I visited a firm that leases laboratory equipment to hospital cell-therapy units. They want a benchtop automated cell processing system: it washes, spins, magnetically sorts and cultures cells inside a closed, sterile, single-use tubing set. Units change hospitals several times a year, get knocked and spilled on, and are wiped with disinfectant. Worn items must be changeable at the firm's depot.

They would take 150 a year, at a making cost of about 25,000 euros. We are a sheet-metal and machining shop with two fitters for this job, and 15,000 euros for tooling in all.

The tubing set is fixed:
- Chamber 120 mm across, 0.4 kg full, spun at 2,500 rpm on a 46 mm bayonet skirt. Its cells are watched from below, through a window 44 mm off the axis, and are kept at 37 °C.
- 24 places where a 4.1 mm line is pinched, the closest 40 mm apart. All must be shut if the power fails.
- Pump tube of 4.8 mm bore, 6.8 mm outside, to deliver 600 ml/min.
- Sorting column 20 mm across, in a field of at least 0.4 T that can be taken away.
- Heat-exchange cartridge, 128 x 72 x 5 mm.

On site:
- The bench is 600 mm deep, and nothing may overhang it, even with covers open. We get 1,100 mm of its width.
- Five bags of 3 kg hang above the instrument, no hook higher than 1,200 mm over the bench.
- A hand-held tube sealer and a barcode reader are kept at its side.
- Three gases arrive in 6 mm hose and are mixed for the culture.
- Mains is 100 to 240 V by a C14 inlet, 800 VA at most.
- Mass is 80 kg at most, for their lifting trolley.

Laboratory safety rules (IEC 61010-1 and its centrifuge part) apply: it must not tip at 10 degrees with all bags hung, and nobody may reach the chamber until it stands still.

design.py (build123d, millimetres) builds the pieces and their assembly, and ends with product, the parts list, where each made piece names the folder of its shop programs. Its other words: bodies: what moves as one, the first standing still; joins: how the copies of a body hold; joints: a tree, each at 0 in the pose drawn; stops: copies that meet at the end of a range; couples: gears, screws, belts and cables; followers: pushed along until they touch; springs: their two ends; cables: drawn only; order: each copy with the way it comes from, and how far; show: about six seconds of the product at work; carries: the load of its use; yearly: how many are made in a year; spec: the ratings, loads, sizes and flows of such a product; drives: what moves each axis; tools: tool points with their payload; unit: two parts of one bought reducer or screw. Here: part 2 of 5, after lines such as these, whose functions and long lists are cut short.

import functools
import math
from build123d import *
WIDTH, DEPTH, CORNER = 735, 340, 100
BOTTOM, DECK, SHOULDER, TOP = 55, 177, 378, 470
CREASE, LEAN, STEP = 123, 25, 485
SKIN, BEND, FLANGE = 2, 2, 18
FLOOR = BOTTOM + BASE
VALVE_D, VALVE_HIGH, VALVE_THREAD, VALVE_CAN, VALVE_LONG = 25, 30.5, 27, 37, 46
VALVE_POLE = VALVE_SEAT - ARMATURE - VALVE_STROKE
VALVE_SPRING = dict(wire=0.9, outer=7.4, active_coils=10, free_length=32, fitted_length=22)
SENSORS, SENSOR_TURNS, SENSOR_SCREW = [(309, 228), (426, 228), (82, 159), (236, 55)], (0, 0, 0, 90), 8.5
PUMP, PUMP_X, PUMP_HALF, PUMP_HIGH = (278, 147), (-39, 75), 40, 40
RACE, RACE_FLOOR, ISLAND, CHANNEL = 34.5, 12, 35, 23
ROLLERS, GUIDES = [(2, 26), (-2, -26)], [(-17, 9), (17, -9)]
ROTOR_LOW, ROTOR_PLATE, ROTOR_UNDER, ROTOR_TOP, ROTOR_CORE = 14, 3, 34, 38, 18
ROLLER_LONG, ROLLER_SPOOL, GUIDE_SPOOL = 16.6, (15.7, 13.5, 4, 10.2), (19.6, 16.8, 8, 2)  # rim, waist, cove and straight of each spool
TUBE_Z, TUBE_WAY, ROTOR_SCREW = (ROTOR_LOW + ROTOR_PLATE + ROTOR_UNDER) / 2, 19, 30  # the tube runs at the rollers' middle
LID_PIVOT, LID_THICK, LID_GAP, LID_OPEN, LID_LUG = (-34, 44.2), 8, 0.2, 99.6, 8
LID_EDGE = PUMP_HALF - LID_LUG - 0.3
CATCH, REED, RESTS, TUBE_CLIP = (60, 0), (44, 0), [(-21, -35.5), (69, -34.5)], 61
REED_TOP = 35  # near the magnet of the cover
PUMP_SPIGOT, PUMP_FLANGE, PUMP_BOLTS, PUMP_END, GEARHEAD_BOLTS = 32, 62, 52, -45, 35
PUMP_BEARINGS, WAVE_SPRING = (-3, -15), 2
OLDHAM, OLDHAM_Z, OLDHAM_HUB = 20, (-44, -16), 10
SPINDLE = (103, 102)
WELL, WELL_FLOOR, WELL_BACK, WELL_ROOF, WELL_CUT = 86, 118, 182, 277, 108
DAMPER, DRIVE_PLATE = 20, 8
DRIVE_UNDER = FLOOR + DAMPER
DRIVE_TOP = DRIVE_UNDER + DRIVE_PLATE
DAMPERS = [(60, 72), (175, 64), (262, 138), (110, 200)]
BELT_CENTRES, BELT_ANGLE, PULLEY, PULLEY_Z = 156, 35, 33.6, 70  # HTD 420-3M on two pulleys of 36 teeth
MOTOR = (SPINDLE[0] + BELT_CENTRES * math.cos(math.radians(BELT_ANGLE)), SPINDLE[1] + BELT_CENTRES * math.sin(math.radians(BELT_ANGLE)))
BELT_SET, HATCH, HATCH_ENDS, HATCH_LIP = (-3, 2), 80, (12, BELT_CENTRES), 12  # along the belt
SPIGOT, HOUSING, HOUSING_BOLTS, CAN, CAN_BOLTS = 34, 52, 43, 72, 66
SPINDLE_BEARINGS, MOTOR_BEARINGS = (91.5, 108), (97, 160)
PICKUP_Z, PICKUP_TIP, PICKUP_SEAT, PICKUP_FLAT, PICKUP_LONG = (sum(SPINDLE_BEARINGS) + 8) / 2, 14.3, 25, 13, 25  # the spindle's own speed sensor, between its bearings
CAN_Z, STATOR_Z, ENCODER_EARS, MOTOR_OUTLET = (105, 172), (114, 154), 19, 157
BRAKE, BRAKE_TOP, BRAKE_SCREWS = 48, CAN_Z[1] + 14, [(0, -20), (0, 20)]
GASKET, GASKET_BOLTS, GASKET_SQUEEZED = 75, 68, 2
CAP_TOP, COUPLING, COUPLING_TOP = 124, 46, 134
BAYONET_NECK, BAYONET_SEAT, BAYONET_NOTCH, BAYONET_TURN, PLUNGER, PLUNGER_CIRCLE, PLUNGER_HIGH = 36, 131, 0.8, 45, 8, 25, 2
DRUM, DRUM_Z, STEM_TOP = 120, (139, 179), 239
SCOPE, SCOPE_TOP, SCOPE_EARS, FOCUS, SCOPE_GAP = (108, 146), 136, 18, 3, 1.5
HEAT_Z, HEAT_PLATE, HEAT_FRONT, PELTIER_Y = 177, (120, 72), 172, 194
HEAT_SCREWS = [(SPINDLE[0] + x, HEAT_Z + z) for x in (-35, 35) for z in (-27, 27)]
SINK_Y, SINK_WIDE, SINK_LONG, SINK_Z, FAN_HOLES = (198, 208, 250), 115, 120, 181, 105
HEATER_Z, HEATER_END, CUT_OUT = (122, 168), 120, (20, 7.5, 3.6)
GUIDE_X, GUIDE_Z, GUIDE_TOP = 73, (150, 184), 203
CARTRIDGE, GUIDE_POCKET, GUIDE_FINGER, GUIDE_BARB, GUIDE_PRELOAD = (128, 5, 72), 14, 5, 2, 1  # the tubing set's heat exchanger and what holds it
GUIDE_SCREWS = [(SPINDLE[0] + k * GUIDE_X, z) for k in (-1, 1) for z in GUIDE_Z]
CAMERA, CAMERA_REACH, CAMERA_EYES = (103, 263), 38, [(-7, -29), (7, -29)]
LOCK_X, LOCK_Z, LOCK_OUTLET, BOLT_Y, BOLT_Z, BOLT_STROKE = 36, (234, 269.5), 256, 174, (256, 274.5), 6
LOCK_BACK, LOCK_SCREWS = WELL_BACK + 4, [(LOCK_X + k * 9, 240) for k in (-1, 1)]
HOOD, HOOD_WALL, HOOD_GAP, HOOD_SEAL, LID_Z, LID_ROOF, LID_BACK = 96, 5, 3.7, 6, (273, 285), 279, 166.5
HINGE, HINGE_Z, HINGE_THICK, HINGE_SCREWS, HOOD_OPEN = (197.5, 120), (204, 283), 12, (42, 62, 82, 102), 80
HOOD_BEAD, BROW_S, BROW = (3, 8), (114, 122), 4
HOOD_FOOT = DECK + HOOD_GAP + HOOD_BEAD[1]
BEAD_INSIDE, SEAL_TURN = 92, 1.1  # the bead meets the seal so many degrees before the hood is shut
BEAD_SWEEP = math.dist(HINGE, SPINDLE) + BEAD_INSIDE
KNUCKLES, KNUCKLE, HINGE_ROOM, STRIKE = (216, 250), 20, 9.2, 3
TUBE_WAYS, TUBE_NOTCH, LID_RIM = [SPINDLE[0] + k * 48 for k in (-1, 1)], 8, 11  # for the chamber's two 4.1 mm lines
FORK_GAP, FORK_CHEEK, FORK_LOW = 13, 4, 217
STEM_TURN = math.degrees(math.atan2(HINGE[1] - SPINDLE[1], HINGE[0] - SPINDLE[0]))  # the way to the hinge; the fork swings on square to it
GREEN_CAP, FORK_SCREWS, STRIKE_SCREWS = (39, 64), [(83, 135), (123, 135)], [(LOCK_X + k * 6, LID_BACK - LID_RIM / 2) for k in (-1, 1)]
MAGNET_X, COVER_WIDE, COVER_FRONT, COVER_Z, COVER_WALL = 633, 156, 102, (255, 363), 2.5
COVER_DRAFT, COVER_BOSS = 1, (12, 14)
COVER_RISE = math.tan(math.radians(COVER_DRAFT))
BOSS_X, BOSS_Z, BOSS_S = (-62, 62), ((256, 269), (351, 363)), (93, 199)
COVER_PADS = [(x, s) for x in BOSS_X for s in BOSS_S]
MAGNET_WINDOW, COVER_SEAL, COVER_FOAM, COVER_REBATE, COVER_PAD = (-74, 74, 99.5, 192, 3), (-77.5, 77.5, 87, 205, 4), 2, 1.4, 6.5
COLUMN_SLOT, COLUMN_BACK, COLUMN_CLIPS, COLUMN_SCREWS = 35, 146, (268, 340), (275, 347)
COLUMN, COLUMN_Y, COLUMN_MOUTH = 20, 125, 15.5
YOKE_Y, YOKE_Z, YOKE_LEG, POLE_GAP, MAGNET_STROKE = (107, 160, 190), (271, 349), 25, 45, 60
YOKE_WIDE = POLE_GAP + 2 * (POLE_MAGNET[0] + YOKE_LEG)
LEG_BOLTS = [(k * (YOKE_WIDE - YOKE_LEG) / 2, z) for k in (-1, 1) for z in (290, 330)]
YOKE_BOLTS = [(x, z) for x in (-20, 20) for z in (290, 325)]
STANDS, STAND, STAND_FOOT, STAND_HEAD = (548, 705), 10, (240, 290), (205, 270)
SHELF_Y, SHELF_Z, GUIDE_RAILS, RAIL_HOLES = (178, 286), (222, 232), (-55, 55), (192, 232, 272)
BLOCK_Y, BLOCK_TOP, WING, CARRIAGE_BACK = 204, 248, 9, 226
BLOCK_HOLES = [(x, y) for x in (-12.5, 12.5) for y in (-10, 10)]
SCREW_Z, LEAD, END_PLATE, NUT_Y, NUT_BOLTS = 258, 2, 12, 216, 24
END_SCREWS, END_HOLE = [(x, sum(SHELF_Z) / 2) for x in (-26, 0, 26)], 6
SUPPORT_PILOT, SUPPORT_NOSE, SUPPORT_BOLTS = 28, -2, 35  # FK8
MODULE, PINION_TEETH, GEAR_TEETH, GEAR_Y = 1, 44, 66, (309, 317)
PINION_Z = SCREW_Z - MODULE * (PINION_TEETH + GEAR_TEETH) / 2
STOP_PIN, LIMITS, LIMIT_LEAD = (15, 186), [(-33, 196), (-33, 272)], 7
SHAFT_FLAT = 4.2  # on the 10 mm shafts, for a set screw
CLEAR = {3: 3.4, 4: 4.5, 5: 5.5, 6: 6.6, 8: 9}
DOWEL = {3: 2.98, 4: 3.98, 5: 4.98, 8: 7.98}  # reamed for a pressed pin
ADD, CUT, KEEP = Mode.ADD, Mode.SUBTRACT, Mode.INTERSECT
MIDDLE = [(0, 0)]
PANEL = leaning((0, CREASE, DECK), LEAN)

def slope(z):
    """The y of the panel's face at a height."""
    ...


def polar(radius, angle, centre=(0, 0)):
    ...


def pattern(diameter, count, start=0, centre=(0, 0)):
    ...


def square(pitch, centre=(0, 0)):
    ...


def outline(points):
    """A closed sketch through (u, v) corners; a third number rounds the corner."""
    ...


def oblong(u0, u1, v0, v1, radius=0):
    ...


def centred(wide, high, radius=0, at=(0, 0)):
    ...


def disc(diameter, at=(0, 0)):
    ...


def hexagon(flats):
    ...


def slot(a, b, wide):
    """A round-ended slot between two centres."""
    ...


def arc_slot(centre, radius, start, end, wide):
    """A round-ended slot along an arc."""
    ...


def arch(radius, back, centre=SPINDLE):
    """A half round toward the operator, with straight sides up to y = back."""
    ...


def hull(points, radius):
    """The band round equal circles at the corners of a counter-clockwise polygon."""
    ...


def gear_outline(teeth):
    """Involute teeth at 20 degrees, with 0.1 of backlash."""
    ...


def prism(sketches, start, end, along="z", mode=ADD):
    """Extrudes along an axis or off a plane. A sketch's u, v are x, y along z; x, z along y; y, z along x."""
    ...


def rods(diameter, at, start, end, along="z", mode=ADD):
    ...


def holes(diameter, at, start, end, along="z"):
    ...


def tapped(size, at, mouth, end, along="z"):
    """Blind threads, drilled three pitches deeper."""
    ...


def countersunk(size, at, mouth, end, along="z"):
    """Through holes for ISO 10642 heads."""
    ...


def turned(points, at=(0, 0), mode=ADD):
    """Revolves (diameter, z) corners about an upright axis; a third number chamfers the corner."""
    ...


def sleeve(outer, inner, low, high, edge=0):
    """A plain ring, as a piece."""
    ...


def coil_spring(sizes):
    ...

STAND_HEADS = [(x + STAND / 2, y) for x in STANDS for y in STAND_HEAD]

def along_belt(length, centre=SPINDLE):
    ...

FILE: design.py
def make_valve_coil():
    with BuildPart() as part:
        turned([(16.2, 4 - VALVE_LONG), (29.8, 4 - VALVE_LONG), (29.8, VALVE_POLE - 0.5), (16.2, VALVE_POLE - 0.5)])
        rods(4.6, [(0, -11.5)], -VALVE_LONG, 4 - VALVE_LONG)
    return part.part


def make_valve_spring():
    return coil_spring(VALVE_SPRING)


def make_liquid_sensor():
    with BuildPart() as part:
        prism(centred(26, 20, 2), 0, 14)
        fillet(part.edges().group_by(Axis.Z)[-1], 1.5)
        prism(centred(28, 22, 2), 0, 2.5)
        prism(slot((0, 7), (0, 20), 4.2), -11, 11, "y", CUT)
        rods(6.6, MIDDLE, -8, 0)
        holes(3, [(-SENSOR_SCREW, 0), (SENSOR_SCREW, 0)], 0, 6)
    return part.part


def make_pressure_port():  # ISO 80369-7 Luer lock
    with BuildPart() as part:
        turned([(2, -10), (6, -10), (6, 0), (8, 0), (8, 12), (6.6, 12), (6.6, 16), (7.8, 16), (7.8, 18), (4.3, 18), (3.8, 10), (2, 10)])
        prism(hexagon(9) - disc(7), 0, 5)
    return part.part


def make_pressure_sensor():
    with BuildPart() as part:
        prism(hexagon(14), -10, -SKIN)
        rods(13, MIDDLE, -26, -10)
        holes(6, MIDDLE, -12, -SKIN)
    return part.part


def make_port_seal():  # the port's stud squeezes it to 2
    return sleeve(5.6, 2.4, -12, -9.5)


# ================================================================ pump: z out of the panel, on the rotor's axis
def make_pump_body():
    x0, x1 = PUMP_X
    edge = PUMP_HALF - LID_LUG
    with BuildPart() as part:
        prism(oblong(x0, x1, -PUMP_HALF, PUMP_HALF, 4), 0, PUMP_HIGH + LID_THICK)
        prism([oblong(x0 + 10, x1 + 1, -50, 50)], PUMP_HIGH, 60, mode=CUT)
        prism(oblong(x0 - 9, x0 + 13, -edge, edge, 3.2), LID_PIVOT[1] - 5.6, 60, mode=CUT)
        mouth = polar(RACE, 76)
        prism(Face(Wire([Edge.make_three_point_arc(mouth, (-RACE, 0), (mouth[0], -mouth[1])), Edge.make_line((mouth[0], -mouth[1]), mouth)])), RACE_FLOOR, 60, mode=CUT)
        prism(outline([mouth, (mouth[0], -mouth[1]), (ISLAND, -27, 5.5), (ISLAND, 27, 5.5)]), RACE_FLOOR, 60, mode=CUT)
        for k in (-1, 1):
            prism(centred(70, 7, at=(55, k * CHANNEL)), TUBE_WAY, 60, mode=CUT)
            prism([centred(12, 18, 3.2, (43, k * CHANNEL)), centred(16.4, 10, 3.2, (TUBE_CLIP, k * CHANNEL))], TUBE_WAY, 60, mode=CUT)
            holes(DOWEL[3], [LID_PIVOT], k * edge, k * PUMP_HALF, "y")
        holes(PUMP_SPIGOT, MIDDLE, 0, RACE_FLOOR)
        holes(26.2, [CATCH], PUMP_HIGH - 2, PUMP_HIGH)
        holes(DOWEL[5], RESTS, PUMP_HIGH - 7.8, PUMP_HIGH)
        holes(6.1, [REED], 0, REED_TOP)
        tapped(4, pattern(PUMP_BOLTS, 4, 45), 0, 7.5)
    return part.part


def make_tube_clip():
    """Its seat holds the 6.8 mm tube at the height of the rollers' middle."""
    seat = (0, TUBE_Z - TUBE_WAY)
    with BuildPart() as part:
        prism(oblong(-4.9, 4.9, 0, PUMP_HIGH - 3 - TUBE_WAY), -5, 5, "x")
        prism([disc(6.2, seat), slot(seat, (0, 30), 5)], -5, 5, "x", CUT)
    return part.part


def make_pump_cover():
    (x0, x1), half, edge = PUMP_X, PUMP_HALF, LID_EDGE
    low = PUMP_HIGH + LID_GAP
    side = [(x0, edge), (x0 + 14, edge, 2.2), (x0 + 14, half, 2), (x1, half, 6), (x1, 25.5, 5), (x1 + 21, 25.5, 8)]
    with BuildPart() as part:
        prism(outline([*((p[0], -p[1], *p[2:]) for p in side), *side[::-1]]), low, low + LID_THICK)
        fillet(part.edges().group_by(Axis.Z)[-1].sort_by(Axis.X)[1:], 1.5)  # the heel stays square: it stops the open cover
        prism(outline([(x0, low), (x0 + 2, low), (x0, low + 2)]), -half, half, "y", CUT)
        holes(20.2, [CATCH], low, low + 3)
        holes(3.1, [LID_PIVOT], -edge, edge, "y")  # right through, so that a punch drives both pins out
    return part.part


def make_catch_disc():
    return sleeve(26, 0, 0, 2)


def rotor_plate(low, high):
    """The pumping rollers leave 1.7 to the race: they shut a 4.8 x 6.8 tube, which gives 3.5 ml a turn."""
    prism(hull([ROLLERS[0], GUIDES[0], ROLLERS[1], GUIDES[1]], 5.5), low, high)
    prism([slot((-10 * k, 10 * k), (16 * k, 19 * k), 2.2) for k in (-1, 1)], low, high, mode=CUT)
    holes(DOWEL[4], ROLLERS + GUIDES, low, high)


def make_pump_rotor():
    with BuildPart() as part:
        rotor_plate(ROTOR_UNDER, ROTOR_TOP)
        rods(ROTOR_CORE, MIDDLE, ROTOR_LOW, ROTOR_UNDER)
        holes(10, MIDDLE, ROTOR_LOW, 31)
        holes(4, [(0, 24)], 0, 12, Plane.YZ.rotated((0, 0, ROTOR_SCREW)))
    return part.part


def make_rotor_plate():
    with BuildPart() as part:
        rotor_plate(0, ROTOR_PLATE)
        holes(ROTOR_CORE + 0.2, MIDDLE, 0, ROTOR_PLATE)
    return part.part


def spool(rim, waist, cove, straight):
    """A roller whose rims keep the tube on its waist."""
    ends = [((waist + cove) / 2, (ROLLER_LONG + k * straight) / 2) for k in (-1, 1)]
    with BuildPart() as part:
        turned([(4.1, 0), (rim, 0, 0.3), (rim, ROLLER_LONG, 0.3), (4.1, ROLLER_LONG)])
        revolve(Plane.XZ * slot(*ends, cove), Axis.Z, mode=CUT)
    return part.part


def make_pump_roller():
    return spool(*ROLLER_SPOOL)


def make_guide_roller():
    return spool(*GUIDE_SPOOL)


def make_pump_shaft():
    end = OLDHAM_Z[1] - OLDHAM_HUB
    with BuildPart() as part:
        turned([(0, end), (10, end, 0.5), (10, -7), (13, -7), (13, -3), (10, -3), (10, 5.5), (9.97, 6), (9.97, 30, 0.5), (0, 30)])
        prism(oblong(SHAFT_FLAT, 9, -9, 9), 19, 31, mode=CUT)
    return part.part


def make_pump_housing():
    with BuildPart() as part:
        turned([(26, PUMP_END, 0.5), (PUMP_FLANGE, PUMP_END, 0.5), (PUMP_FLANGE, -SKIN, 0.5), (PUMP_SPIGOT - 0.04, -SKIN), (PUMP_SPIGOT - 0.04, RACE_FLOOR, 0.5),
                (19, RACE_FLOOR, 0.3), (19, 7), (18, 7), (18, 5), (26, 5)])
        holes(CLEAR[4], pattern(PUMP_BOLTS, 4, 45), PUMP_END, -SKIN)
    return part.part


def make_pump_adapter():
    nose = PUMP_BEARINGS[1] - WAVE_SPRING
    with BuildPart() as part:
        turned([(21, PUMP_END - 4), (PUMP_FLANGE, PUMP_END - 4, 0.5), (PUMP_FLANGE, PUMP_END, 0.5), (25.95, PUMP_END), (25.95, nose, 0.5), (21, nose)])
        holes(CLEAR[4], pattern(PUMP_BOLTS, 4, 45), PUMP_END - 4, PUMP_END)
        countersunk(3, pattern(GEARHEAD_BOLTS, 4), PUMP_END, PUMP_END - 4)
        holes(5, [(0, OLDHAM_Z[0] + OLDHAM_HUB / 2), (0, OLDHAM_Z[1] - OLDHAM_HUB / 2)], 0, 20, "x")  # for the key of the coupling's clamp screws
    return part.part


def gearmotor(diameter, gear, length, pilot, bolts, shaft):
    """Planetary head, motor and encoder behind z = 0."""
    with BuildPart() as part:
        turned([(0, -length), (diameter - 8, -length, 1), (diameter - 8, 14 - length), (diameter - 2, 14 - length, 1), (diameter - 2, -gear), (diameter, -gear, 0.5), (diameter, 0, 0.5),
                (pilot - 0.05, 0), (pilot - 0.05, 2), (shaft + 0.1, 2), (shaft + 0.1, -6), (0, -6)])
        holes(3, bolts, -8, 0)
    return part.part


def make_oldham_coupling():
    """Each shaft ends with its hub, and leaves the slider between them free."""
    low, high = OLDHAM_Z
    under, over = low + OLDHAM_HUB, high - OLDHAM_HUB
    with BuildPart() as part:
        turned([(8, low), (OLDHAM, low, 0.5), (OLDHAM, under), (OLDHAM - 1, under), (OLDHAM - 1, over), (OLDHAM, over), (OLDHAM, high, 0.5), (10, high), (10, over - 1), (8, over - 1)])
    return part.part


# ================================================================ centrifuge drive: on its axis, at its height
SCOPE_SCREWS = [(-12, 12), (12, -12)]


def make_drive_plate():
    with BuildPart() as part:
        prism(outline([(46, 56, 12), (186, 48, 12), (276, 128, 12), (276, 234, 36), (186, 234, 30), (94, 212, 12), (46, 130, 20)]), DRIVE_UNDER, DRIVE_TOP)
        holes(SPIGOT, [SPINDLE], DRIVE_UNDER, DRIVE_TOP)
        for wide, centres in ((SPIGOT + 0.6, [MOTOR]), (3.6, pattern(CAN_BOLTS, 3, 0, MOTOR))):  # the motor slides to tension the belt
            prism([slot(*(along_belt(end, at) for end in BELT_SET), wide) for at in centres], DRIVE_UNDER, DRIVE_TOP, mode=CUT)
        holes(CLEAR[6], DAMPERS, DRIVE_UNDER, DRIVE_TOP)
        countersunk(3, [*pattern(HOUSING_BOLTS, 3, 0, SPINDLE), *((SCOPE[0] + x, SCOPE[1] + y) for x, y in SCOPE_SCREWS)], DRIVE_UNDER, DRIVE_TOP)
    return part.part


def make_spindle_housing():
    seat = SPINDLE_BEARINGS[0] - WAVE_SPRING
    with BuildPart() as part:
        turned([(23, DRIVE_UNDER), (SPIGOT - 0.04, DRIVE_UNDER, 0.5), (SPIGOT - 0.04, DRIVE_TOP), (HOUSING, DRIVE_TOP, 0.5), (HOUSING, WELL_FLOOR, 0.5), (28, WELL_FLOOR, 0.5), (28, seat), (23, seat)])
        tapped(3, pattern(HOUSING_BOLTS, 3), DRIVE_TOP, DRIVE_TOP + 9)
        tapped(3, pattern(HOUSING_BOLTS, 3, 60), WELL_FLOOR, WELL_FLOOR - 7)
        prism(centred(HOUSING, PICKUP_FLAT, at=(0, PICKUP_Z)), -HOUSING, -PICKUP_SEAT, "y", CUT)  # seats the sensor's nut
        holes(6, [(0, PICKUP_Z)], -PICKUP_SEAT, 0, "y")
    return part.part


def make_seal_cap():
    low = SPINDLE_BEARINGS[1] + 8
    with BuildPart() as part:
        turned([(21, low), (27.95, low, 0.4), (27.95, WELL_FLOOR), (HOUSING, WELL_FLOOR, 0.3), (HOUSING, CAP_TOP, 0.3), (24, CAP_TOP, 0.3), (24, CAP_TOP - 5), (21, CAP_TOP - 5)])
        countersunk(3, pattern(HOUSING_BOLTS, 3, 60), CAP_TOP, WELL_FLOOR)
    return part.part


def make_spindle():
    collar, tang = SPINDLE_BEARINGS[1] + 8, CAP_TOP + 2.5
    with BuildPart() as part:
        turned([(0, PULLEY_Z), (9.98, PULLEY_Z, 0.5), (9.98, 85), (12, 85, 0.6), (12, collar), (14.97, collar), (14.97, tang, 0.3), (10, tang), (10, tang + 3.5, 0.3), (0, tang + 3.5)])
        prism([oblong(-9, 9, 4 * k, 9 * k) for k in (-1, 1)], tang, COUPLING_TOP, mode=CUT)
        prism(oblong(-9, 9, -9, -SHAFT_FLAT), PULLEY_Z, 83, mode=CUT)
        tapped(4, MIDDLE, tang + 3.5, tang - 6.5)
    return part.part


def make_bearing_spacer():
    return sleeve(16, 12.1, SPINDLE_BEARINGS[0] + 8, SPINDLE_BEARINGS[1], 0.3)


def make_outer_spacer():
    """Stops the spindle when a hand lifts the chamber against the wave spring."""
    return sleeve(27.9, 23.5, SPINDLE_BEARINGS[0] + 8, SPINDLE_BEARINGS[1] - 0.4, 0.3)


def make_speed_ring():
    """The sensor reads its poles through the aluminium of the outer spacer, so the spindle is watched whatever the belt does."""
    return sleeve(22, 16.05, PICKUP_Z - 3, PICKUP_Z + 3, 0.3)


def bayonet_way(angle, half):
    return Rot(Z=angle) * oblong(BAYONET_NECK / 2, 30, -half, half, 2.2)


def make_chamber_coupling():
    """The chamber's lugs go down the ways and turn under the head as far as the end walls, where the ball plungers lift them into the notches.
    The whole rim centres the chamber; 54 N of lift keeps it seated up to 0.5 N m, against 0.1 of unbalance at full speed."""
    low, head = CAP_TOP + 0.5, BAYONET_SEAT - BAYONET_NOTCH
    run = outline([(0, 0), (40, 0), polar(40, BAYONET_TURN)]) - disc(BAYONET_NECK + 0.1)
    with BuildPart() as part:
        turned([(15, low), (COUPLING, low, 0.3), (COUPLING, COUPLING_TOP, 0.5), (0, COUPLING_TOP), (0, low + 2), (15, low + 2)])
        prism(slot((-2.5, 0), (2.5, 0), 8.06), low + 2, low + 6, mode=CUT)
        countersunk(4, MIDDLE, COUPLING_TOP, low)
        holes(PLUNGER, pattern(PLUNGER_CIRCLE, 3, 180), low, COUPLING_TOP)
        prism([bayonet_way(BAYONET_TURN + 120 * k, 6) for k in range(3)], low, COUPLING_TOP, mode=CUT)  # ways
        prism([Rot(Z=120 * k) * run.face() for k in range(3)], low, head, mode=CUT)
        prism([bayonet_way(120 * k, 5.2) for k in range(3)], low, BAYONET_SEAT, mode=CUT)  # notches
    return part.part


def make_ball_plunger():
    """Its ball is drawn pressed in by 0.5, of 1.5."""
    with BuildPart() as part:
        turned([(0, -8), (PLUNGER + 0.06, -8, 0.4), (PLUNGER + 0.06, 0), (8.5, 0), (8.5, 1), (5, 1), (1, PLUNGER_HIGH), (0, PLUNGER_HIGH)])
    return part.part


def make_motor_flange():
    low, seat = DRIVE_UNDER + 1, MOTOR_BEARINGS[0] - WAVE_SPRING
    with BuildPart() as part:
        turned([(20, low), (SPIGOT - 0.04, low, 0.5), (SPIGOT - 0.04, DRIVE_TOP), (CAN, DRIVE_TOP, 0.5), (CAN, CAN_Z[0], 0.5), (59.96, CAN_Z[0]), (59.96, CAN_Z[0] + 3, 0.5),
                (26, CAN_Z[0] + 3, 0.5), (26, seat), (20, seat)])
        holes(CLEAR[3], pattern(CAN_BOLTS, 3), DRIVE_TOP, CAN_Z[0])
    return part.part


def make_motor_can():
    (low, high), seat = CAN_Z, MOTOR_BEARINGS[1]
    with BuildPart() as part:
        turned([(60, low, 0.5), (CAN, low, 0.5), (CAN, high, 1), (20, high), (20, seat + 8), (25.99, seat + 8), (25.99, seat, 0.5), (56, seat), (56, STATOR_Z[1]), (60, STATOR_Z[1])])
        tapped(3, pattern(CAN_BOLTS, 3), low, low + 8)
        tapped(3, BRAKE_SCREWS, high, high - 7)
        holes(5.5, [(0, MOTOR_OUTLET)], 20, CAN, "y")
    return part.part


def make_motor_shaft():
    low, high = MOTOR_BEARINGS[0] + 8, MOTOR_BEARINGS[1]
    with BuildPart() as part:
        turned([(0, PULLEY_Z), (9.98, PULLEY_Z, 0.5), (9.98, 95), (10, 96), (10, low), (14, low), (14, high, 0.5), (10, high), (10, high + 9, 0.5), (6, high + 9), (6, BRAKE_TOP + 11, 0.5), (0, BRAKE_TOP + 11)])
        prism(oblong(-9, 9, -9, -SHAFT_FLAT), PULLEY_Z, 83, mode=CUT)
    return part.part


def make_stator():
    low, high = STATOR_Z
    with BuildPart() as part:
        turned([(35, low), (59.94, low), (59.94, high), (35, high)])
        for start, end in ((low - 4, low), (high, high + 4)):
            prism([Rot(Z=30 * k) * oblong(19, 26.5, -4, 4, 2) for k in range(12)], start, end)
    return part.part


def make_brake():
    """Spring-applied: it holds the spindle while the chamber is locked or freed, and stops it if the power fails."""
    with BuildPart() as part:
        turned([(16.2, CAN_Z[1]), (BRAKE, CAN_Z[1]), (BRAKE, BRAKE_TOP, 0.5), (16.2, BRAKE_TOP)])
        holes(CLEAR[3], BRAKE_SCREWS, CAN_Z[1], BRAKE_TOP)
        holes(3, [(-ENCODER_EARS, 0), (ENCODER_EARS, 0)], BRAKE_TOP - 6, BRAKE_TOP)
    return part.part


def make_encoder():
    top = BRAKE_TOP
    with BuildPart() as part:
        prism(slot((-ENCODER_EARS, 0), (ENCODER_EARS, 0), 8), top, top + 2)
        rods(30, MIDDLE, top, top + 14)
        holes(16.2, MIDDLE, top, top + 12)
        holes(CLEAR[3], [(-ENCODER_EARS, 0), (ENCODER_EARS, 0)], top, top + 2)
    return part.part


def make_pulley():
    with BuildPart() as part:
        turned([(10, 0), (38, 0), (38, 2), (PULLEY, 2), (PULLEY, 13), (38, 13), (38, 15), (10, 15)])
        holes(4, [(0, 7.5)], -20, 0, "y")
    return part.part


def make_belt():
    with BuildPart() as part:
        prism(slot((0, 0), (BELT_CENTRES, 0), PULLEY + 3), 3, 12)
        prism(slot((0, 0), (BELT_CENTRES, 0), PULLEY), 3, 12, mode=CUT)
    return part.part


def make_damper():
    with BuildPart() as part:
        turned([(0, -10), (6, -10), (6, 0), (20, 0), (20, 2), (17, 10), (20, DAMPER - 2), (20, DAMPER), (6, DAMPER), (6, DAMPER - 9), (0, DAMPER - 9)])
    return part.part


def well_ring(bore, thick):
    """Round the spindle on the well's floor, with a scallop for the microscope's cap."""
    with BuildPart() as part:
        rods(GASKET, MIDDLE, 0, thick)
        prism([disc(bore), disc(26.8, (SCOPE[0] - SPINDLE[0], SCOPE[1] - SPINDLE[1]))], 0, thick, mode=CUT)
        holes(CLEAR[3], pattern(GASKET_BOLTS, 4, 45), 0, thick)
    return part.part


def make_spindle_gasket():
    """Covers the gap round the spindle, and grips the seal cap above its joint."""
    return well_ring(HOUSING - 1.6, 2.5)


def make_gasket_ring():
    return well_ring(HOUSING + 4, SKIN)


# ================================================================ the single-use chamber, sold sterile with the tubing set
def make_chamber_drum():
    low, high = DRUM_Z
    with BuildPart() as part:
        turned([(0, low), (DRUM, low), (DRUM, high), (DRUM - 4, high), (DRUM - 4, low + 8), (DRUM - 14, low + 5), (14, low + 5), (14, low + 17), (10, low + 17), (10, low + 7), (3.6, low + 7), (3.6, low + 1.2), (0, low + 1.2)])
        turned([(COUPLING + 0.1, low - 12, 0.5), (52, low - 12), (52, low), (COUPLING + 0.1, low)])  # retainer
        rods(32, MIDDLE, COUPLING_TOP + PLUNGER_HIGH, low)
        prism([Rot(Z=120 * k) * outline([(18.4, -5, 2), (24, -5), (24, 5), (18.4, 5, 2)]) for k in range(3)], low - 12, BAYONET_SEAT)  # lugs
        holes(2, [(0, low + 2.8)], -55, 0, "x")  # radial channel to the wall
        holes(2.6, [(-55, 0)], low + 1.2, low + 9)
        holes(12, [(math.dist(SCOPE, SPINDLE), 0)], low + 1, low + 5)  # thin floor for the microscope
        prism((disc(103) - disc(100)) & outline([(0, 0), polar(120, 120), polar(120, 240)]), low + 5, low + 12)  # deflector
    return part.part


def make_chamber_lid():
    rim = DRUM_Z[1]
    rib = outline([(-60, rim + 2), (60, rim + 2), (59, rim + 7), (16, rim + 17, 4), (16, rim + 23), (-16, rim + 23), (-16, rim + 17, 4), (-59, rim + 7)])
    with BuildPart() as part:
        turned([(6, rim), (DRUM + 0.1, rim), (DRUM + 0.1, rim - 6), (DRUM + 4, rim - 6), (DRUM + 4, rim + 3, 1.5), (17, rim + 3), (17, rim + 23), (34, rim + 23), (34, rim + 25),
                (12, rim + 25), (12, rim + 15), (9, rim + 15), (9, rim + 4), (6, rim + 4)])
        for y in (-9.5, 9.5):
            prism(rib, y - 1, y + 1, "y")
        for side in (oblong(-61, -8, 0, TOP), oblong(8, 61, 0, TOP)):
            prism(rib & side, -1, 1, "y")
        for k in (-1, 1):  # the double prism beside the layer gap
            prism(outline([(-6, rim + 2), (6, rim + 2), (6, rim + 4), (2, rim + 9), (-2, rim + 9), (-6, rim + 4)]), 10 * k, 60 * k, "y")
        prism(oblong(-0.5, 0.5, 20, 57), rim, rim + 7, mode=CUT)
    return part.part


def make_chamber_stem():
    low, rim = DRUM_Z
    with BuildPart() as part:
        turned([(1.6, low + 4), (3.4, low + 4), (3.4, low + 8), (9.9, low + 8), (9.9, low + 16), (3.4, low + 16), (3.4, rim - 2), (8, rim - 2), (8, rim - 0.1), (5.6, rim - 0.1), (5.6, rim + 5), (8.9, rim + 5), (8.9, rim + 14),
                (5.6, rim + 14), (5.6, rim + 15), (11.9, rim + 15), (11.9, rim + 25), (7, rim + 25), (7, rim + 36), (5.4, rim + 36), (5.4, rim + 48), (0, rim + 48), (0, rim + 45), (1.6, rim + 45)])
        prism(outline([(-2.5, rim + 48), (2.5, rim + 48), (2.5, STEM_TOP - 2), (0, STEM_TOP), (-2.5, STEM_TOP - 2)]), -1, 1, "x")
        rods(6, [(0, rim + 32)], 2, 15, "y")
        rods(5, [(0, rim + 43)], 1.2, 15, "y")
        turned([(3.4, rim - 2), (4.4, rim - 2), (4.4, rim + 31), (3.4, rim + 31)], mode=CUT)  # the outer of the two concentric lines
        holes(2, [(0, rim + 31)], 1.8, 15, "y")
        holes(1.4, [(0, rim + 43)], 0, 15, "y")
    return part.part


# ================================================================ optics and heat exchanger
def make_microscope():
    with BuildPart() as part:
        prism(centred(30, 30, 3), DRIVE_TOP, DRIVE_TOP + 8)
        turned([(0, DRIVE_TOP + 8), (26, DRIVE_TOP + 8), (22, DRIVE_TOP + 12), (22, DRIVE_TOP + 16), (0, DRIVE_TOP + 16)])
        rods(8, [(9, 10)], DRIVE_TOP + 8, DRIVE_TOP + 19)  # focus motor
        holes(16.1, MIDDLE, DRIVE_TOP + 6, DRIVE_TOP + 20)
        holes(18.1, MIDDLE, DRIVE_TOP + 6, DRIVE_TOP + 8 + FOCUS)  # the objective's collar stops at both ends of this
        holes(3, SCOPE_SCREWS, DRIVE_TOP, DRIVE_TOP + 6)
    return part.part


def make_objective():
    """At mid focus its tip is 9 under the cells; it stays clear of the cap."""
    low, tip = DRIVE_TOP + 6, SCOPE_TOP - 2 - SCOPE_GAP - FOCUS
    with BuildPart() as part:
        turned([(0, low), (18, low), (18, low + 2), (16, low + 2), (16, tip, 0.5), (0, tip)])
    return part.part


def make_microscope_cap():
    with BuildPart() as part:
        rods(26, MIDDLE, WELL_FLOOR, SCOPE_TOP)
        fillet(part.edges().group_by(Axis.Z)[-1], 4)
        prism(slot((-SCOPE_EARS, 0), (SCOPE_EARS, 0), 12), WELL_FLOOR, WELL_FLOOR + 2.5)
        turned([(0, WELL_FLOOR), (19, WELL_FLOOR), (19, SCOPE_TOP - 2), (12, SCOPE_TOP - 2), (12, SCOPE_TOP - 1), (15.3, SCOPE_TOP - 1), (15.3, SCOPE_TOP), (0, SCOPE_TOP)], mode=CUT)
        holes(CLEAR[3], [(-SCOPE_EARS, 0), (SCOPE_EARS, 0)], WELL_FLOOR, WELL_FLOOR + 2.5)
    return part.part


def make_layer_camera():
    """Lens and flash look straight down on the prisms' track; the flash also lights the microscope from above."""
    with BuildPart() as part:
        prism(outline([(-17, 0), (-17, 10 - CAMERA_REACH), (-13, -CAMERA_REACH, 2), (13, -CAMERA_REACH, 2), (17, 10 - CAMERA_REACH), (17, 0)]), -7, 7)
        holes(9, CAMERA_EYES, -7, -6)
        rods(7.6, MIDDLE, 0, 8, "y")
        holes(3, [(-12, 0), (12, 0)], -6, 0, "y")
    return part.part


def make_thermometer():
    """Reads the side of the chamber."""
    with BuildPart() as part:
        turned([(0, -18), (12, -18, 0.6), (12, 0), (16, 0), (16, 3, 1), (6, 3), (6, 2), (0, 2)])
    return part.part


def make_heat_plate():
    x = SPINDLE[0]
    with BuildPart() as part:
        prism(centred(*HEAT_PLATE, 4, (x, HEAT_Z)), HEAT_FRONT, WELL_BACK - 2, "y")
        prism(centred(84, 40, 3, (x, HEAT_Z)), WELL_BACK - 2, PELTIER_Y, "y")
        countersunk(4, HEAT_SCREWS, HEAT_FRONT, WELL_BACK - 2, "y")
        holes(3.1, [(x, HEAT_Z)], PELTIER_Y - 12, PELTIER_Y, "y")
    return part.part


def heat_pad(size, thick):
    with BuildPart() as part:
        prism(centred(*size, 4), 0, thick)
        prism(centred(87, 42, 1), 0, thick, mode=CUT)
        holes(CLEAR[4], [(x - SPINDLE[0], z - HEAT_Z) for x, z in HEAT_SCREWS], 0, thick)
    return part.part


def make_heat_gasket():  # squeezed to 2
    return heat_pad(HEAT_PLATE, 3)


def make_well_heater():
    with BuildPart() as part:
        prism(arch(WELL + SKIN + 6, HEATER_END), *HEATER_Z)
        prism(arch(WELL + SKIN, DEPTH), *HEATER_Z, mode=CUT)
    return part.part


def make_insulation():
    with BuildPart() as part:
        prism(centred(SINK_WIDE, 100, 4), 0, 12)
        prism([centred(87, 42, 1), centred(22, 60, at=(0, 30))], 0, 12, mode=CUT)  # with a way for the leads
        holes(8, [(x - SPINDLE[0], z - HEAT_Z) for x, z in HEAT_SCREWS], 0, 12)
    return part.part


def sink_section():
    near, root, tip = SINK_Y
    half = SINK_WIDE / 2
    fins = [(6.4 * k + u, y) for k in range(6, -7, -1) for u, y in ((0.8, root), (0.8, tip), (-0.8, tip), (-0.8, root))]
    return [(-half, near), (half, near), (half, tip), (half - 10, tip), (half - 10, root), *fins, (10 - half, root), (10 - half, tip), (-half, tip)]


def make_heat_sink():
    with BuildPart() as part:
        prism(outline(sink_section()), SINK_Z - SINK_LONG / 2, SINK_Z + SINK_LONG / 2)
        holes(4, [(x - SPINDLE[0], z) for x, z in HEAT_SCREWS], SINK_Y[0], SINK_Y[1], "y")
        tapped(4, square(FAN_HOLES, (0, SINK_Z)), SINK_Y[2], SINK_Y[2] - 11, "y")
    return part.part


def make_cartridge_guide():
    """Loaded from the front, before the chamber: the cartridge is pushed between the fingers onto the heat plate (about 25 N), then down into the pockets.
    Their wedges hold its foot against the plate, and the fingers' barbs its head."""
    ledge, plate, inside = HEAT_Z - HEAT_PLATE[1] / 2 - 0.5, HEAT_FRONT - WELL_BACK, CARTRIDGE[0] / 2 + 0.5
    face, outside, tip, mouth = plate - CARTRIDGE[1], inside + GUIDE_FINGER, CARTRIDGE[0] / 2 - GUIDE_BARB, ledge + GUIDE_POCKET
    front, crest = face - 4, face - GUIDE_BARB + GUIDE_PRELOAD
    barb = [(inside, crest + inside - tip), (tip, crest), (tip, crest - 0.5), (tip + 3.5, crest - 6.5), (outside, crest - 6.5, 1), (outside, front), (inside, front)]  # holds at 45 degrees, leads in at 30
    wedge = outline([(face, ledge - 5), (face, ledge + 3), (face - 2, mouth), (front, mouth), (front, ledge - 5)])
    with BuildPart() as part:
        prism(oblong(-GUIDE_X, GUIDE_X, face, 0), ledge - 5, ledge)
        for k in (-1, 1):
            prism(centred(12, -plate, at=(k * GUIDE_X, plate / 2)), ledge - 5, GUIDE_TOP)  # post
            prism(outline([(k * inside, plate), (k * (GUIDE_X + 6), plate), (k * (GUIDE_X + 6), front, 2), (k * inside, front)]), ledge - 5, mouth)
            prism(wedge, k * (HEAT_PLATE[0] / 2 + 0.5), k * inside, "x")
            prism(oblong(k * inside, k * outside, front, plate - 1), mouth, GUIDE_TOP)  # finger
            prism(outline([(k * p[0], *p[1:]) for p in barb]), GUIDE_TOP - 12, GUIDE_TOP)
        holes(2.3, [(x - SPINDLE[0], z) for x, z in GUIDE_SCREWS], -9, 0, "y")
    return part.part


def fan(size, pitch, hole):
    with BuildPart() as part:
        prism(centred(size, size, 5), 0, 25)
        holes(size - 5, MIDDLE, 0, 25)
        rods(0.4 * size, MIDDLE, 0, 22)
        prism([Rot(Z=45 + 90 * k) * oblong(0.15 * size, size / 2, -2, 2) for k in range(4)], 0, 3)
        prism([Rot(Z=360 / 7 * k) * outline([(0.18 * size, -1), (0.44 * size, 0.1 * size), (0.43 * size, 0.1 * size + 2), (0.18 * size, 2)]) for k in range(7)], 5, 21)
        holes(hole, square(pitch), 0, 25)
    return part.part


def make_drain_fitting():
    """Welded under the floor, so that nothing stands proud in the well."""
    with BuildPart() as part:
        turned([(3.5, -18), (4.6, -18), (5.8, -14), (5, -14), (5, -3), (12, -3), (12, 0), (6, 0), (3.5, -2)])
    return part.part


def make_hose_clamp():
    with BuildPart() as part:
        prism(outline([(-19, -9, 5), (19, -11, 3), (19, 11, 3), (-19, 7, 5)]), -8, 8)
        prism([outline([(-16, -6, 2), (-3, -7), (0, -3.5), (3, -7), (16, -8, 1), (16, 8, 1), (3, 6.5), (0, 3.5), (-3, 6), (-16, 4.5, 2)])], -8, 8, mode=CUT)
        holes(8, MIDDLE, -20, 20, "x")
    return part.part


# ================================================================ hood
def hood_wall(stock):
    """With so much stock on every edge."""
    edge = 1 - stock / math.cos(math.radians(LEAN))
    with BuildPart() as part:
        prism(arch(HOOD, DEPTH), HOOD_FOOT - stock, LID_Z[0] + stock)
        prism(arch(HOOD - HOOD_WALL, DEPTH + 1), DECK, TOP, mode=CUT)
        prism(outline([(CREASE - edge, DECK), (DEPTH + 1, DECK), (DEPTH + 1, TOP), (slope(TOP) - edge, TOP)]), 0, WIDTH, "x", CUT)
        prism(oblong(HINGE[1] - HINGE_ROOM + stock, DEPTH, HINGE_Z[0] - 0.7 + stock, TOP + 9, 3.2), SPINDLE[0], WIDTH, "x", CUT)  # the hinge's bracket is the wall here
    return part.part


def make_hood_wall():
    return hood_wall(0)


def bead_room(turn=0):
    """The room inside the bead, with the hood so far open. Beyond its farthest point from the hinge it follows the swing, so that no part of the bead crosses it."""
    (x, y), back = SPINDLE, CREASE + 9
    far, swing = polar(BEAD_SWEEP, STEM_TURN + 180, HINGE), [polar(BEAD_SWEEP, angle, HINGE) for angle in (180, 175)]
    corners = [swing[1], (x + BEAD_INSIDE, back), (x + BEAD_INSIDE, y)]
    room = Face(Wire([Edge.make_three_point_arc(corners[-1], (x, y - BEAD_INSIDE), far), Edge.make_three_point_arc(far, *swing), *(Edge.make_line(a, b) for a, b in zip(corners, corners[1:]))]))
    return room.rotate(Axis((*HINGE, 0), (0, 0, 1)), turn)


def make_hood_bead():
    """A sill under the wall. The wall passes over the seal, and the bead's inner face closes on the seal's edge."""
    with BuildPart() as part:
        prism(arch(HOOD + HOOD_BEAD[0], CREASE + 1) - bead_room(), DECK + HOOD_GAP, HOOD_FOOT)
        prism(oblong(SPINDLE[0], WIDTH, HINGE[1] - 2, DEPTH), DECK, HOOD_FOOT, mode=CUT)  # clears the panel when the hood is open
        fillet(part.edges().group_by(Axis.Z)[-1], 1)
    return part.part


def make_hood_brow():
    """Bedded on the panel along the lid's rear edge and over the hinge: it leads a spill past the gap."""
    (low, high), left, bracket = BROW_S, SPINDLE[0] - HOOD - HOOD_BEAD[0], HINGE[0] - HINGE_THICK / 2
    over, right = (HINGE_Z[1] + 0.5 - DECK) / math.cos(math.radians(LEAN)), bracket + HINGE_THICK
    with BuildPart() as part:
        prism(outline([(left, low, 1.6), (bracket - 3, low, 1.6), (bracket - 0.5, over, 3.2), (right, over, 1.6), (right, high, 2.5), (left, high, 6)]), 0, BROW)
        fillet(part.edges().group_by(Axis.Z)[-1], 1.5)
    return part.part


def tube_way(x):
    """A notch with a rounded mouth, open to the back: the hood shuts over the line without touching it."""
    half = TUBE_NOTCH / 2
    side = [(half + 4, LID_BACK + 5), (half + 4, LID_BACK), (half, LID_BACK, 3), (half, LID_BACK - TUBE_NOTCH, 3.5)]
    return outline([*((x + p[0], *p[1:]) for p in side), *((x - p[0], *p[1:]) for p in side[::-1])])

def make_hood_lid():
    (low, high), (x, y) = LID_Z, HINGE
    with BuildPart() as part:
        prism(arch(HOOD, LID_BACK), low, high)
        fillet(part.edges().group_by(Axis.Z)[-1].sort_by(Axis.Y)[:-1], 6)
        prism([disc(2 * HINGE_ROOM, HINGE), oblong(x - HINGE_THICK / 2 - 0.7, WIDTH, y, DEPTH), oblong(x, WIDTH, y - HINGE_ROOM, DEPTH)], low, high, mode=CUT)
        prism([tube_way(at) for at in TUBE_WAYS], low, high, mode=CUT)
        room = arch(HOOD - 14, LID_BACK - LID_RIM)
        prism(room.fillet_2d(6.5, room.vertices().sort_by(Axis.Y)[-2:]), low, LID_ROOF, mode=CUT)
        holes(CLEAR[3], FORK_SCREWS + STRIKE_SCREWS, low, high)
        holes(6.5, FORK_SCREWS, high - 2, high)
        holes(6.5, STRIKE_SCREWS, high - 3, high)
    return part.part


def make_hood_seal():
    """Foam. The bead squeezes it edgewise in the last degree of its swing, by 1.8 at the front, and pushes the hood ajar when the bolt is drawn."""
    with BuildPart() as part:
        prism(bead_room(SEAL_TURN) & disc(2 * (BEAD_SWEEP - 0.3), HINGE), DECK, DECK + HOOD_SEAL)
        prism([arch(WELL + 1.5, CREASE), oblong(0, WIDTH, CREASE - 1.5, DEPTH)], DECK, DECK + HOOD_SEAL, mode=CUT)
    return part.part


def make_green_cap():
    radius, front = GREEN_CAP
    with BuildPart() as part:
        prism(arch(radius, LID_BACK, (SPINDLE[0], front + radius)), LID_Z[1], LID_Z[1] + 1)
    return part.part


def make_stem_fork():
    """Under the green cap. As the hood shuts, its cheeks swing the stem's upper port round to the back and keep it there; the stem itself has 3.8 of room each side."""
    x, y = SPINDLE
    turn, cheek = Pos(x, y) * Rot(Z=STEM_TURN), (FORK_GAP + FORK_CHEEK) / 2
    with BuildPart() as part:
        prism(arch(36, 150, (x, y + 2)), LID_ROOF - 3, LID_ROOF)
        rods(9, FORK_SCREWS, LID_ROOF - 10, LID_ROOF - 3)
        prism(turn * centred(FORK_GAP + FORK_CHEEK, 12, 2), STEM_TOP + 3, LID_ROOF - 3)
        prism([turn * slot((u, -12), (u, 14), FORK_CHEEK) for u in (-cheek, cheek)], FORK_LOW, STEM_TOP + 9)
        holes(4, FORK_SCREWS, LID_ROOF - 10, LID_ROOF)
    return part.part


def make_hood_strike():
    """A tongue under the lid's rim, with an eye for the lock's bolt; its tip stops the hood."""
    under = LID_Z[0] - STRIKE
    with BuildPart() as part:
        prism(oblong(LOCK_X - 11, LOCK_X + 11, LID_BACK - LID_RIM, WELL_BACK, 3), under, LID_Z[0])
        prism(slot((LOCK_X - 1.5, BOLT_Y), (LOCK_X + 1.5, BOLT_Y), 7), under, LID_Z[0], mode=CUT)
        holes(3, STRIKE_SCREWS, under, LID_Z[0])
    return part.part


def make_hood_lock():
    low = BOLT_Z[0]
    with BuildPart() as part:
        prism(oblong(LOCK_X - 14, LOCK_X + 14, BOLT_Y - 8, WELL_BACK, 1), *LOCK_Z)
        rods(10, [(LOCK_X, LOCK_OUTLET)], WELL_BACK, LOCK_BACK, "y")
        holes(6.1, [(LOCK_X, BOLT_Y)], low, LOCK_Z[1])
        holes(8.1, [(LOCK_X, BOLT_Y)], low - BOLT_STROKE, low + 2)
        holes(4, LOCK_SCREWS, WELL_BACK - 8, WELL_BACK, "y")
    return part.part


def make_hood_bolt():
    """The strike rides over its bevel; the lock's spring throws it, and its coil or the release cord draws it."""
    low, high = BOLT_Z
    with BuildPart() as part:
        turned([(0, low), (8, low), (8, low + 2), (6, low + 2), (6, high), (0, high)])
        prism(outline([(-3, high - 5), (2, high), (-3, high)]), -4, 4, "x", CUT)
    return part.part


def make_hinge_bracket():
    y, (low, high), half = HINGE[1], HINGE_Z, HINGE_THICK / 2
    with BuildPart() as part:
        prism(outline([(y - 6, low, 2), (slope(low), low), (slope(high), high), (y - 6, high, 2)]), -half, half, "x")
        prism([oblong(y - 12, y + 9.5, z, z + KNUCKLE + 0.4, 2.2) for z in KNUCKLES], -half, half, "x", CUT)
        holes(5.1, [(0, y)], low, high)
        holes(5, [(0, s) for s in HINGE_SCREWS], 0, 9.5, PANEL)
    return part.part


def knuckle_fork():
    """The slot for the edge of the wall, measured from the hinge's axis."""
    (x, y), radius, wide = (SPINDLE[0] - HINGE[0], SPINDLE[1] - HINGE[1]), HOOD - HOOD_WALL / 2, HOOD_WALL + 0.2
    return [arc_slot((x, y), radius, -10, 0, wide), slot((x + radius, y), (x + radius, -HINGE_ROOM), wide)]


def make_hinge_knuckle():
    """On the hinge's axis. Its fork takes the edge of the wall, and its lobe meets the side of the bracket when the hood is open."""
    side = HINGE_THICK / 2
    root, tip, heel = (polar(along, 90 - HOOD_OPEN, polar(off, -HOOD_OPEN)) for off, along in ((side, 5.5), (side, 13.5), (side + 4, 13.5)))
    with BuildPart() as part:
        prism(outline([(-7, -26, 1), (root[0], -26, 2), (root[0], -15, 3), (*heel, 2), tip, (*root, 2.6), (root[0], 7, 6.5), (-7, 7, 6.5)]), 0, KNUCKLE)
        prism(knuckle_fork(), 0, KNUCKLE, mode=CUT)
        holes(5.2, MIDDLE, 0, KNUCKLE)
    return part.part


def make_hinge_pin():  # ISO 2341
    with BuildPart() as part:
        turned([(0, -75), (5, -75, 1), (5, 0), (8, 0), (8, 2, 0.5), (0, 2)])
    return part.part


# ================================================================ magnet unit: x from its middle
def cover_form(wall):
    """Both cheeks of the cover and the column's slot between them, a wall's thickness inside the outer face."""
    half, (low, high), front = COVER_WIDE / 2 - wall, COVER_Z, COVER_FRONT + wall
    root = COLUMN_SLOT / 2 + wall
    mouth = root + (COLUMN_BACK - COVER_FRONT) * COVER_RISE
    with BuildPart() as form:
        extrude(Plane.XZ.offset(-front) * oblong(-half, half, low + wall, high - wall, 4.5 - wall), DEPTH - front, dir=(0, 1, 0), taper=-COVER_DRAFT)
        prism(outline([(-mouth, front), (mouth, front), (root, COLUMN_BACK + wall), (-root, COLUMN_BACK + wall)]), 0, TOP, mode=CUT)
        fillet(form.edges().group_by(Axis.Y)[0], 4 - wall)
    return form.part


def make_magnet_cover():
    """A flange inside its foot presses the gasket; the rim and four pads come down hard on the panel."""
    outside, inside = cover_form(0), split(cover_form(COVER_WALL), PANEL.offset(COVER_REBATE + COVER_WALL), Keep.TOP)
    (wide, deep), (x0, x1, s0, s1, radius) = COVER_BOSS, COVER_SEAL
    with BuildPart() as part:
        add(outside)
        fillet([e for e in part.edges() if abs(e.center().X) < COLUMN_SLOT and COVER_FRONT + 5 < e.center().Y < COLUMN_BACK + 1 and e.bounding_box().size.Z < 2], 1.5)
        add(inside, mode=CUT)
        for x in BOSS_X:
            prism([oblong(slope(low) - deep, DEPTH, low, high) for low, high in BOSS_Z], x - wide / 2, x + wide / 2, "x")
        split(bisect_by=PANEL, keep=Keep.TOP)
        prism(oblong(*MAGNET_WINDOW), 0, COVER_REBATE + COVER_WALL, PANEL, CUT)
        prism(oblong(x0 - 0.2, x1 + 0.2, s0 - 0.2, s1 + 0.2, radius + 0.2), 0, COVER_REBATE, PANEL, CUT)
        rods(COVER_PAD, COVER_PADS, 0, COVER_REBATE, PANEL)
        holes(2.3, COVER_PADS, 0, 9.5, PANEL)
        holes(CLEAR[3], [(0, z) for z in COLUMN_SCREWS], COLUMN_BACK, COLUMN_BACK + COVER_WALL, "y")
    return part.part


def make_magnet_gasket():
    """Closed-cell foam, unbroken round the window in the panel, and squeezed by 30%."""
    with BuildPart() as part:
        prism(oblong(*COVER_SEAL) - oblong(*MAGNET_WINDOW), 0, COVER_FOAM)
        holes(COVER_PAD + 0.5, COVER_PADS, 0, COVER_FOAM)
    return part.part


def make_column_holder():
    """Both fingers of each clip reach past the column's middle, and its shoulder stands on the ledge."""
    back, middle, lip = COLUMN_BACK, (0, COLUMN_Y), COLUMN_MOUTH / 2
    ring, root, ledge = disc(COLUMN + 4.4, middle), oblong(-5, 5, COLUMN_Y, back - 7), COLUMN_CLIPS[0] - 0.6
    long_finger = outline([(lip, COLUMN_Y - 6), (10, back - 42, 1), (13, back - 44, 1), (16, back - 36, 6), (12, COLUMN_Y)])
    short_finger = slot((-lip - 1.3, COLUMN_Y - 7), (-12, COLUMN_Y - 12), 2.6)
    with BuildPart() as part:
        for z in COLUMN_CLIPS:
            prism([ring, root, long_finger, short_finger], z, z + 12)
            prism([disc(COLUMN - 0.4, middle), oblong(-lip, lip, 0, COLUMN_Y)], z, z + 12, mode=CUT)
        prism([ring, root], ledge - 2.5, ledge)
        prism(slot(middle, (0, 0), 9), ledge - 2.5, ledge, mode=CUT)
        prism(oblong(-13, 13, back - 8, back, 2), COVER_Z[0] + 4, COVER_Z[1] - 4)
        holes(2.3, [(0, z) for z in COLUMN_SCREWS], back - 7.5, back, "y")
    return part.part


def make_yoke_back():
    _, near, far = YOKE_Y
    with BuildPart() as part:
        prism(oblong(-YOKE_WIDE / 2, YOKE_WIDE / 2, *YOKE_Z), near, far, "y")
        holes(CLEAR[8], LEG_BOLTS, near, far, "y")
        tapped(6, YOKE_BOLTS, far, far - 16, "y")
    return part.part


def make_yoke_leg():
    front, back, _ = YOKE_Y
    with BuildPart() as part:
        prism(oblong(-YOKE_LEG / 2, YOKE_LEG / 2, *YOKE_Z), front, back, "y")
        tapped(8, [(0, z) for _, z in LEG_BOLTS[:2]], back, back - 19, "y")
    return part.part


def brick(wide, deep, high, radius=0):
    with BuildPart() as part:
        prism(centred(wide, deep, radius), 0, high)
    return part.part


def make_magnet_carriage():
    near, far, wing = YOKE_Y[2], CARRIAGE_BACK, BLOCK_TOP + WING
    side = [(23, BLOCK_TOP - 12), (23, BLOCK_TOP, 6.5), (72, BLOCK_TOP), (72, wing), (30, wing, 6.5), (30, 335, 5)]
    with BuildPart() as part:
        prism(outline([*side, *((-p[0], *p[1:]) for p in side[::-1])]), near, far, "y")
        holes(16.1, [(0, SCREW_Z)], near, far, "y")
        holes(34, [(0, SCREW_Z)], NUT_Y, far, "y")
        tapped(3, pattern(NUT_BOLTS, 4, 45, (0, SCREW_Z)), NUT_Y, NUT_Y - 8, "y")
        holes(CLEAR[6], YOKE_BOLTS, near, far, "y")
        holes(CLEAR[3], [(r + x, BLOCK_Y + y) for r in GUIDE_RAILS for x, y in BLOCK_HOLES], BLOCK_TOP, wing)
    return part.part


def magnet_shelf(stock):
    """With so much stock on the rear edge, which is milled square: it sets the lead screw's direction."""
    (low, high), (front, rear), left, right = SHELF_Z, SHELF_Y, STANDS[0] - MAGNET_X - 2, STANDS[1] + STAND - MAGNET_X + 1.5
    with BuildPart() as part:
        prism(outline([(left, front, 2), (right, front, 2), (right, rear + stock), (left, rear + stock)]), low, high)
        countersunk(5, [(x - MAGNET_X, y) for x, y in STAND_HEADS], high, low)
        holes(3, [*((x, y) for x in GUIDE_RAILS for y in RAIL_HOLES), *LIMITS], low, high)
        holes(DOWEL[8], [STOP_PIN], low, high)
        holes(5.5, [(x, y - LIMIT_LEAD) for x, y in LIMITS], low, high)
        tapped(5, END_SCREWS, rear, rear - 14, "y")
    return part.part


def make_magnet_shelf():
    return magnet_shelf(0)


def make_magnet_stand():
    top = SHELF_Z[0]
    with BuildPart() as part:
        prism(outline([(228, FLOOR), (302, FLOOR), (302, 130, 10), (284, top), (194, top), (194, top - 18, 5), (228, 150, 20)]), 0, STAND, "x")
        tapped(5, [(STAND / 2, y) for y in STAND_FOOT], FLOOR, FLOOR + 10)
        tapped(5, [(STAND / 2, y) for y in STAND_HEAD], top, top - 12)
    return part.part


def make_end_plate():
    near, far = SHELF_Y[1], SHELF_Y[1] + END_PLATE
    with BuildPart() as part:
        prism(oblong(-35, 35, PINION_Z - 20, SCREW_Z + 22, 5), near, far, "y")
        holes(SUPPORT_PILOT, [(0, SCREW_Z)], near, far, "y")
        holes(3, pattern(SUPPORT_BOLTS, 4, 45, (0, SCREW_Z)), near, far, "y")
        holes(16, [(0, PINION_Z)], near, far, "y")
        countersunk(3, pattern(26, 4, 45, (0, PINION_Z)), far, near, "y")
        holes(END_HOLE, END_SCREWS, near, far, "y")  # 0.5 each way: the plate is tightened with the carriage run back, so that the nut centres the screw
    return part.part


def make_screw_gear():
    with BuildPart() as part:
        prism(gear_outline(GEAR_TEETH), 0, 8)
        rods(20, MIDDLE, 8, 18)
        holes(8, MIDDLE, 0, 18)
        holes(4, [(0, 13)], 0, 12, "x")
    return part.part


def make_motor_pinion():
    with BuildPart() as part:
        prism(gear_outline(PINION_TEETH), 0, 8)
        rods(18, MIDDLE, 8, 18)
        holes(6, MIDDLE, 0, 18)
        holes(4, [(0, 13)], 0, 12, "x")
    return part.part


def flatted_shaft(diameter, start, end, flat):
    with BuildPart() as part:
        turned([(0, start), (diameter, start), (diameter, end, 0.4), (0, end)])
        prism(oblong(diameter / 2 - 0.5, 9, -9, 9), flat, end, mode=CUT)
    return part.part


def make_lead_screw():
    """Tr10x2 with a machined end; z runs back from the end plate's face."""
    with BuildPart() as part:
        turned([(0, -90), (10, -90, 0.8), (10, SUPPORT_NOSE), (8, SUPPORT_NOSE), (8, 41, 0.4), (0, 41)])
        prism(oblong(3.5, 9, -9, 9), 31, 41, mode=CUT)
    return part.part


def make_lead_nut():
    with BuildPart() as part:
        turned([(10.1, -19), (16, -19, 0.5), (16, 0), (32, 0), (32, 4), (10.1, 4)])
        holes(CLEAR[3], pattern(NUT_BOLTS, 4, 45), 0, 4)
    return part.part


def make_support_unit():
    with BuildPart() as part:
        prism(centred(35, 35, 3), END_PLATE, END_PLATE + 9)
        rods(SUPPORT_PILOT - 0.03, MIDDLE, SUPPORT_NOSE, END_PLATE)
        holes(14.1, MIDDLE, SUPPORT_NOSE, END_PLATE + 9)
        holes(CLEAR[3], pattern(SUPPORT_BOLTS, 4, 45), END_PLATE, END_PLATE + 9)
        holes(6.5, pattern(SUPPORT_BOLTS, 4, 45), END_PLATE + 5, END_PLATE + 9)
    return part.part


def make_guide_rail():  # MGN15
    with BuildPart() as part:
        prism(outline([(-7.5, 0), (7.5, 0), (7.5, 5), (6, 6.5), (7.5, 8), (7.5, 10), (-7.5, 10), (-7.5, 8), (-6, 6.5), (-7.5, 5)]), *SHELF_Y, "y")
        holes(3.5, [(0, y) for y in RAIL_HOLES], 0, 10)
        holes(6, [(0, y) for y in RAIL_HOLES], 5.5, 10)
    return part.part


def make_guide_block():  # MGN15C
    with BuildPart() as part:
        prism(outline([(-16, 4), (-7.55, 4), (-7.55, 5), (-6.05, 6.5), (-7.55, 8), (-7.55, 10.05), (7.55, 10.05), (7.55, 8), (6.05, 6.5), (7.55, 5), (7.55, 4), (16, 4), (16, 16), (-16, 16)]), -21, 21, "y")
        holes(3, BLOCK_HOLES, 12, 16)
    return part.part
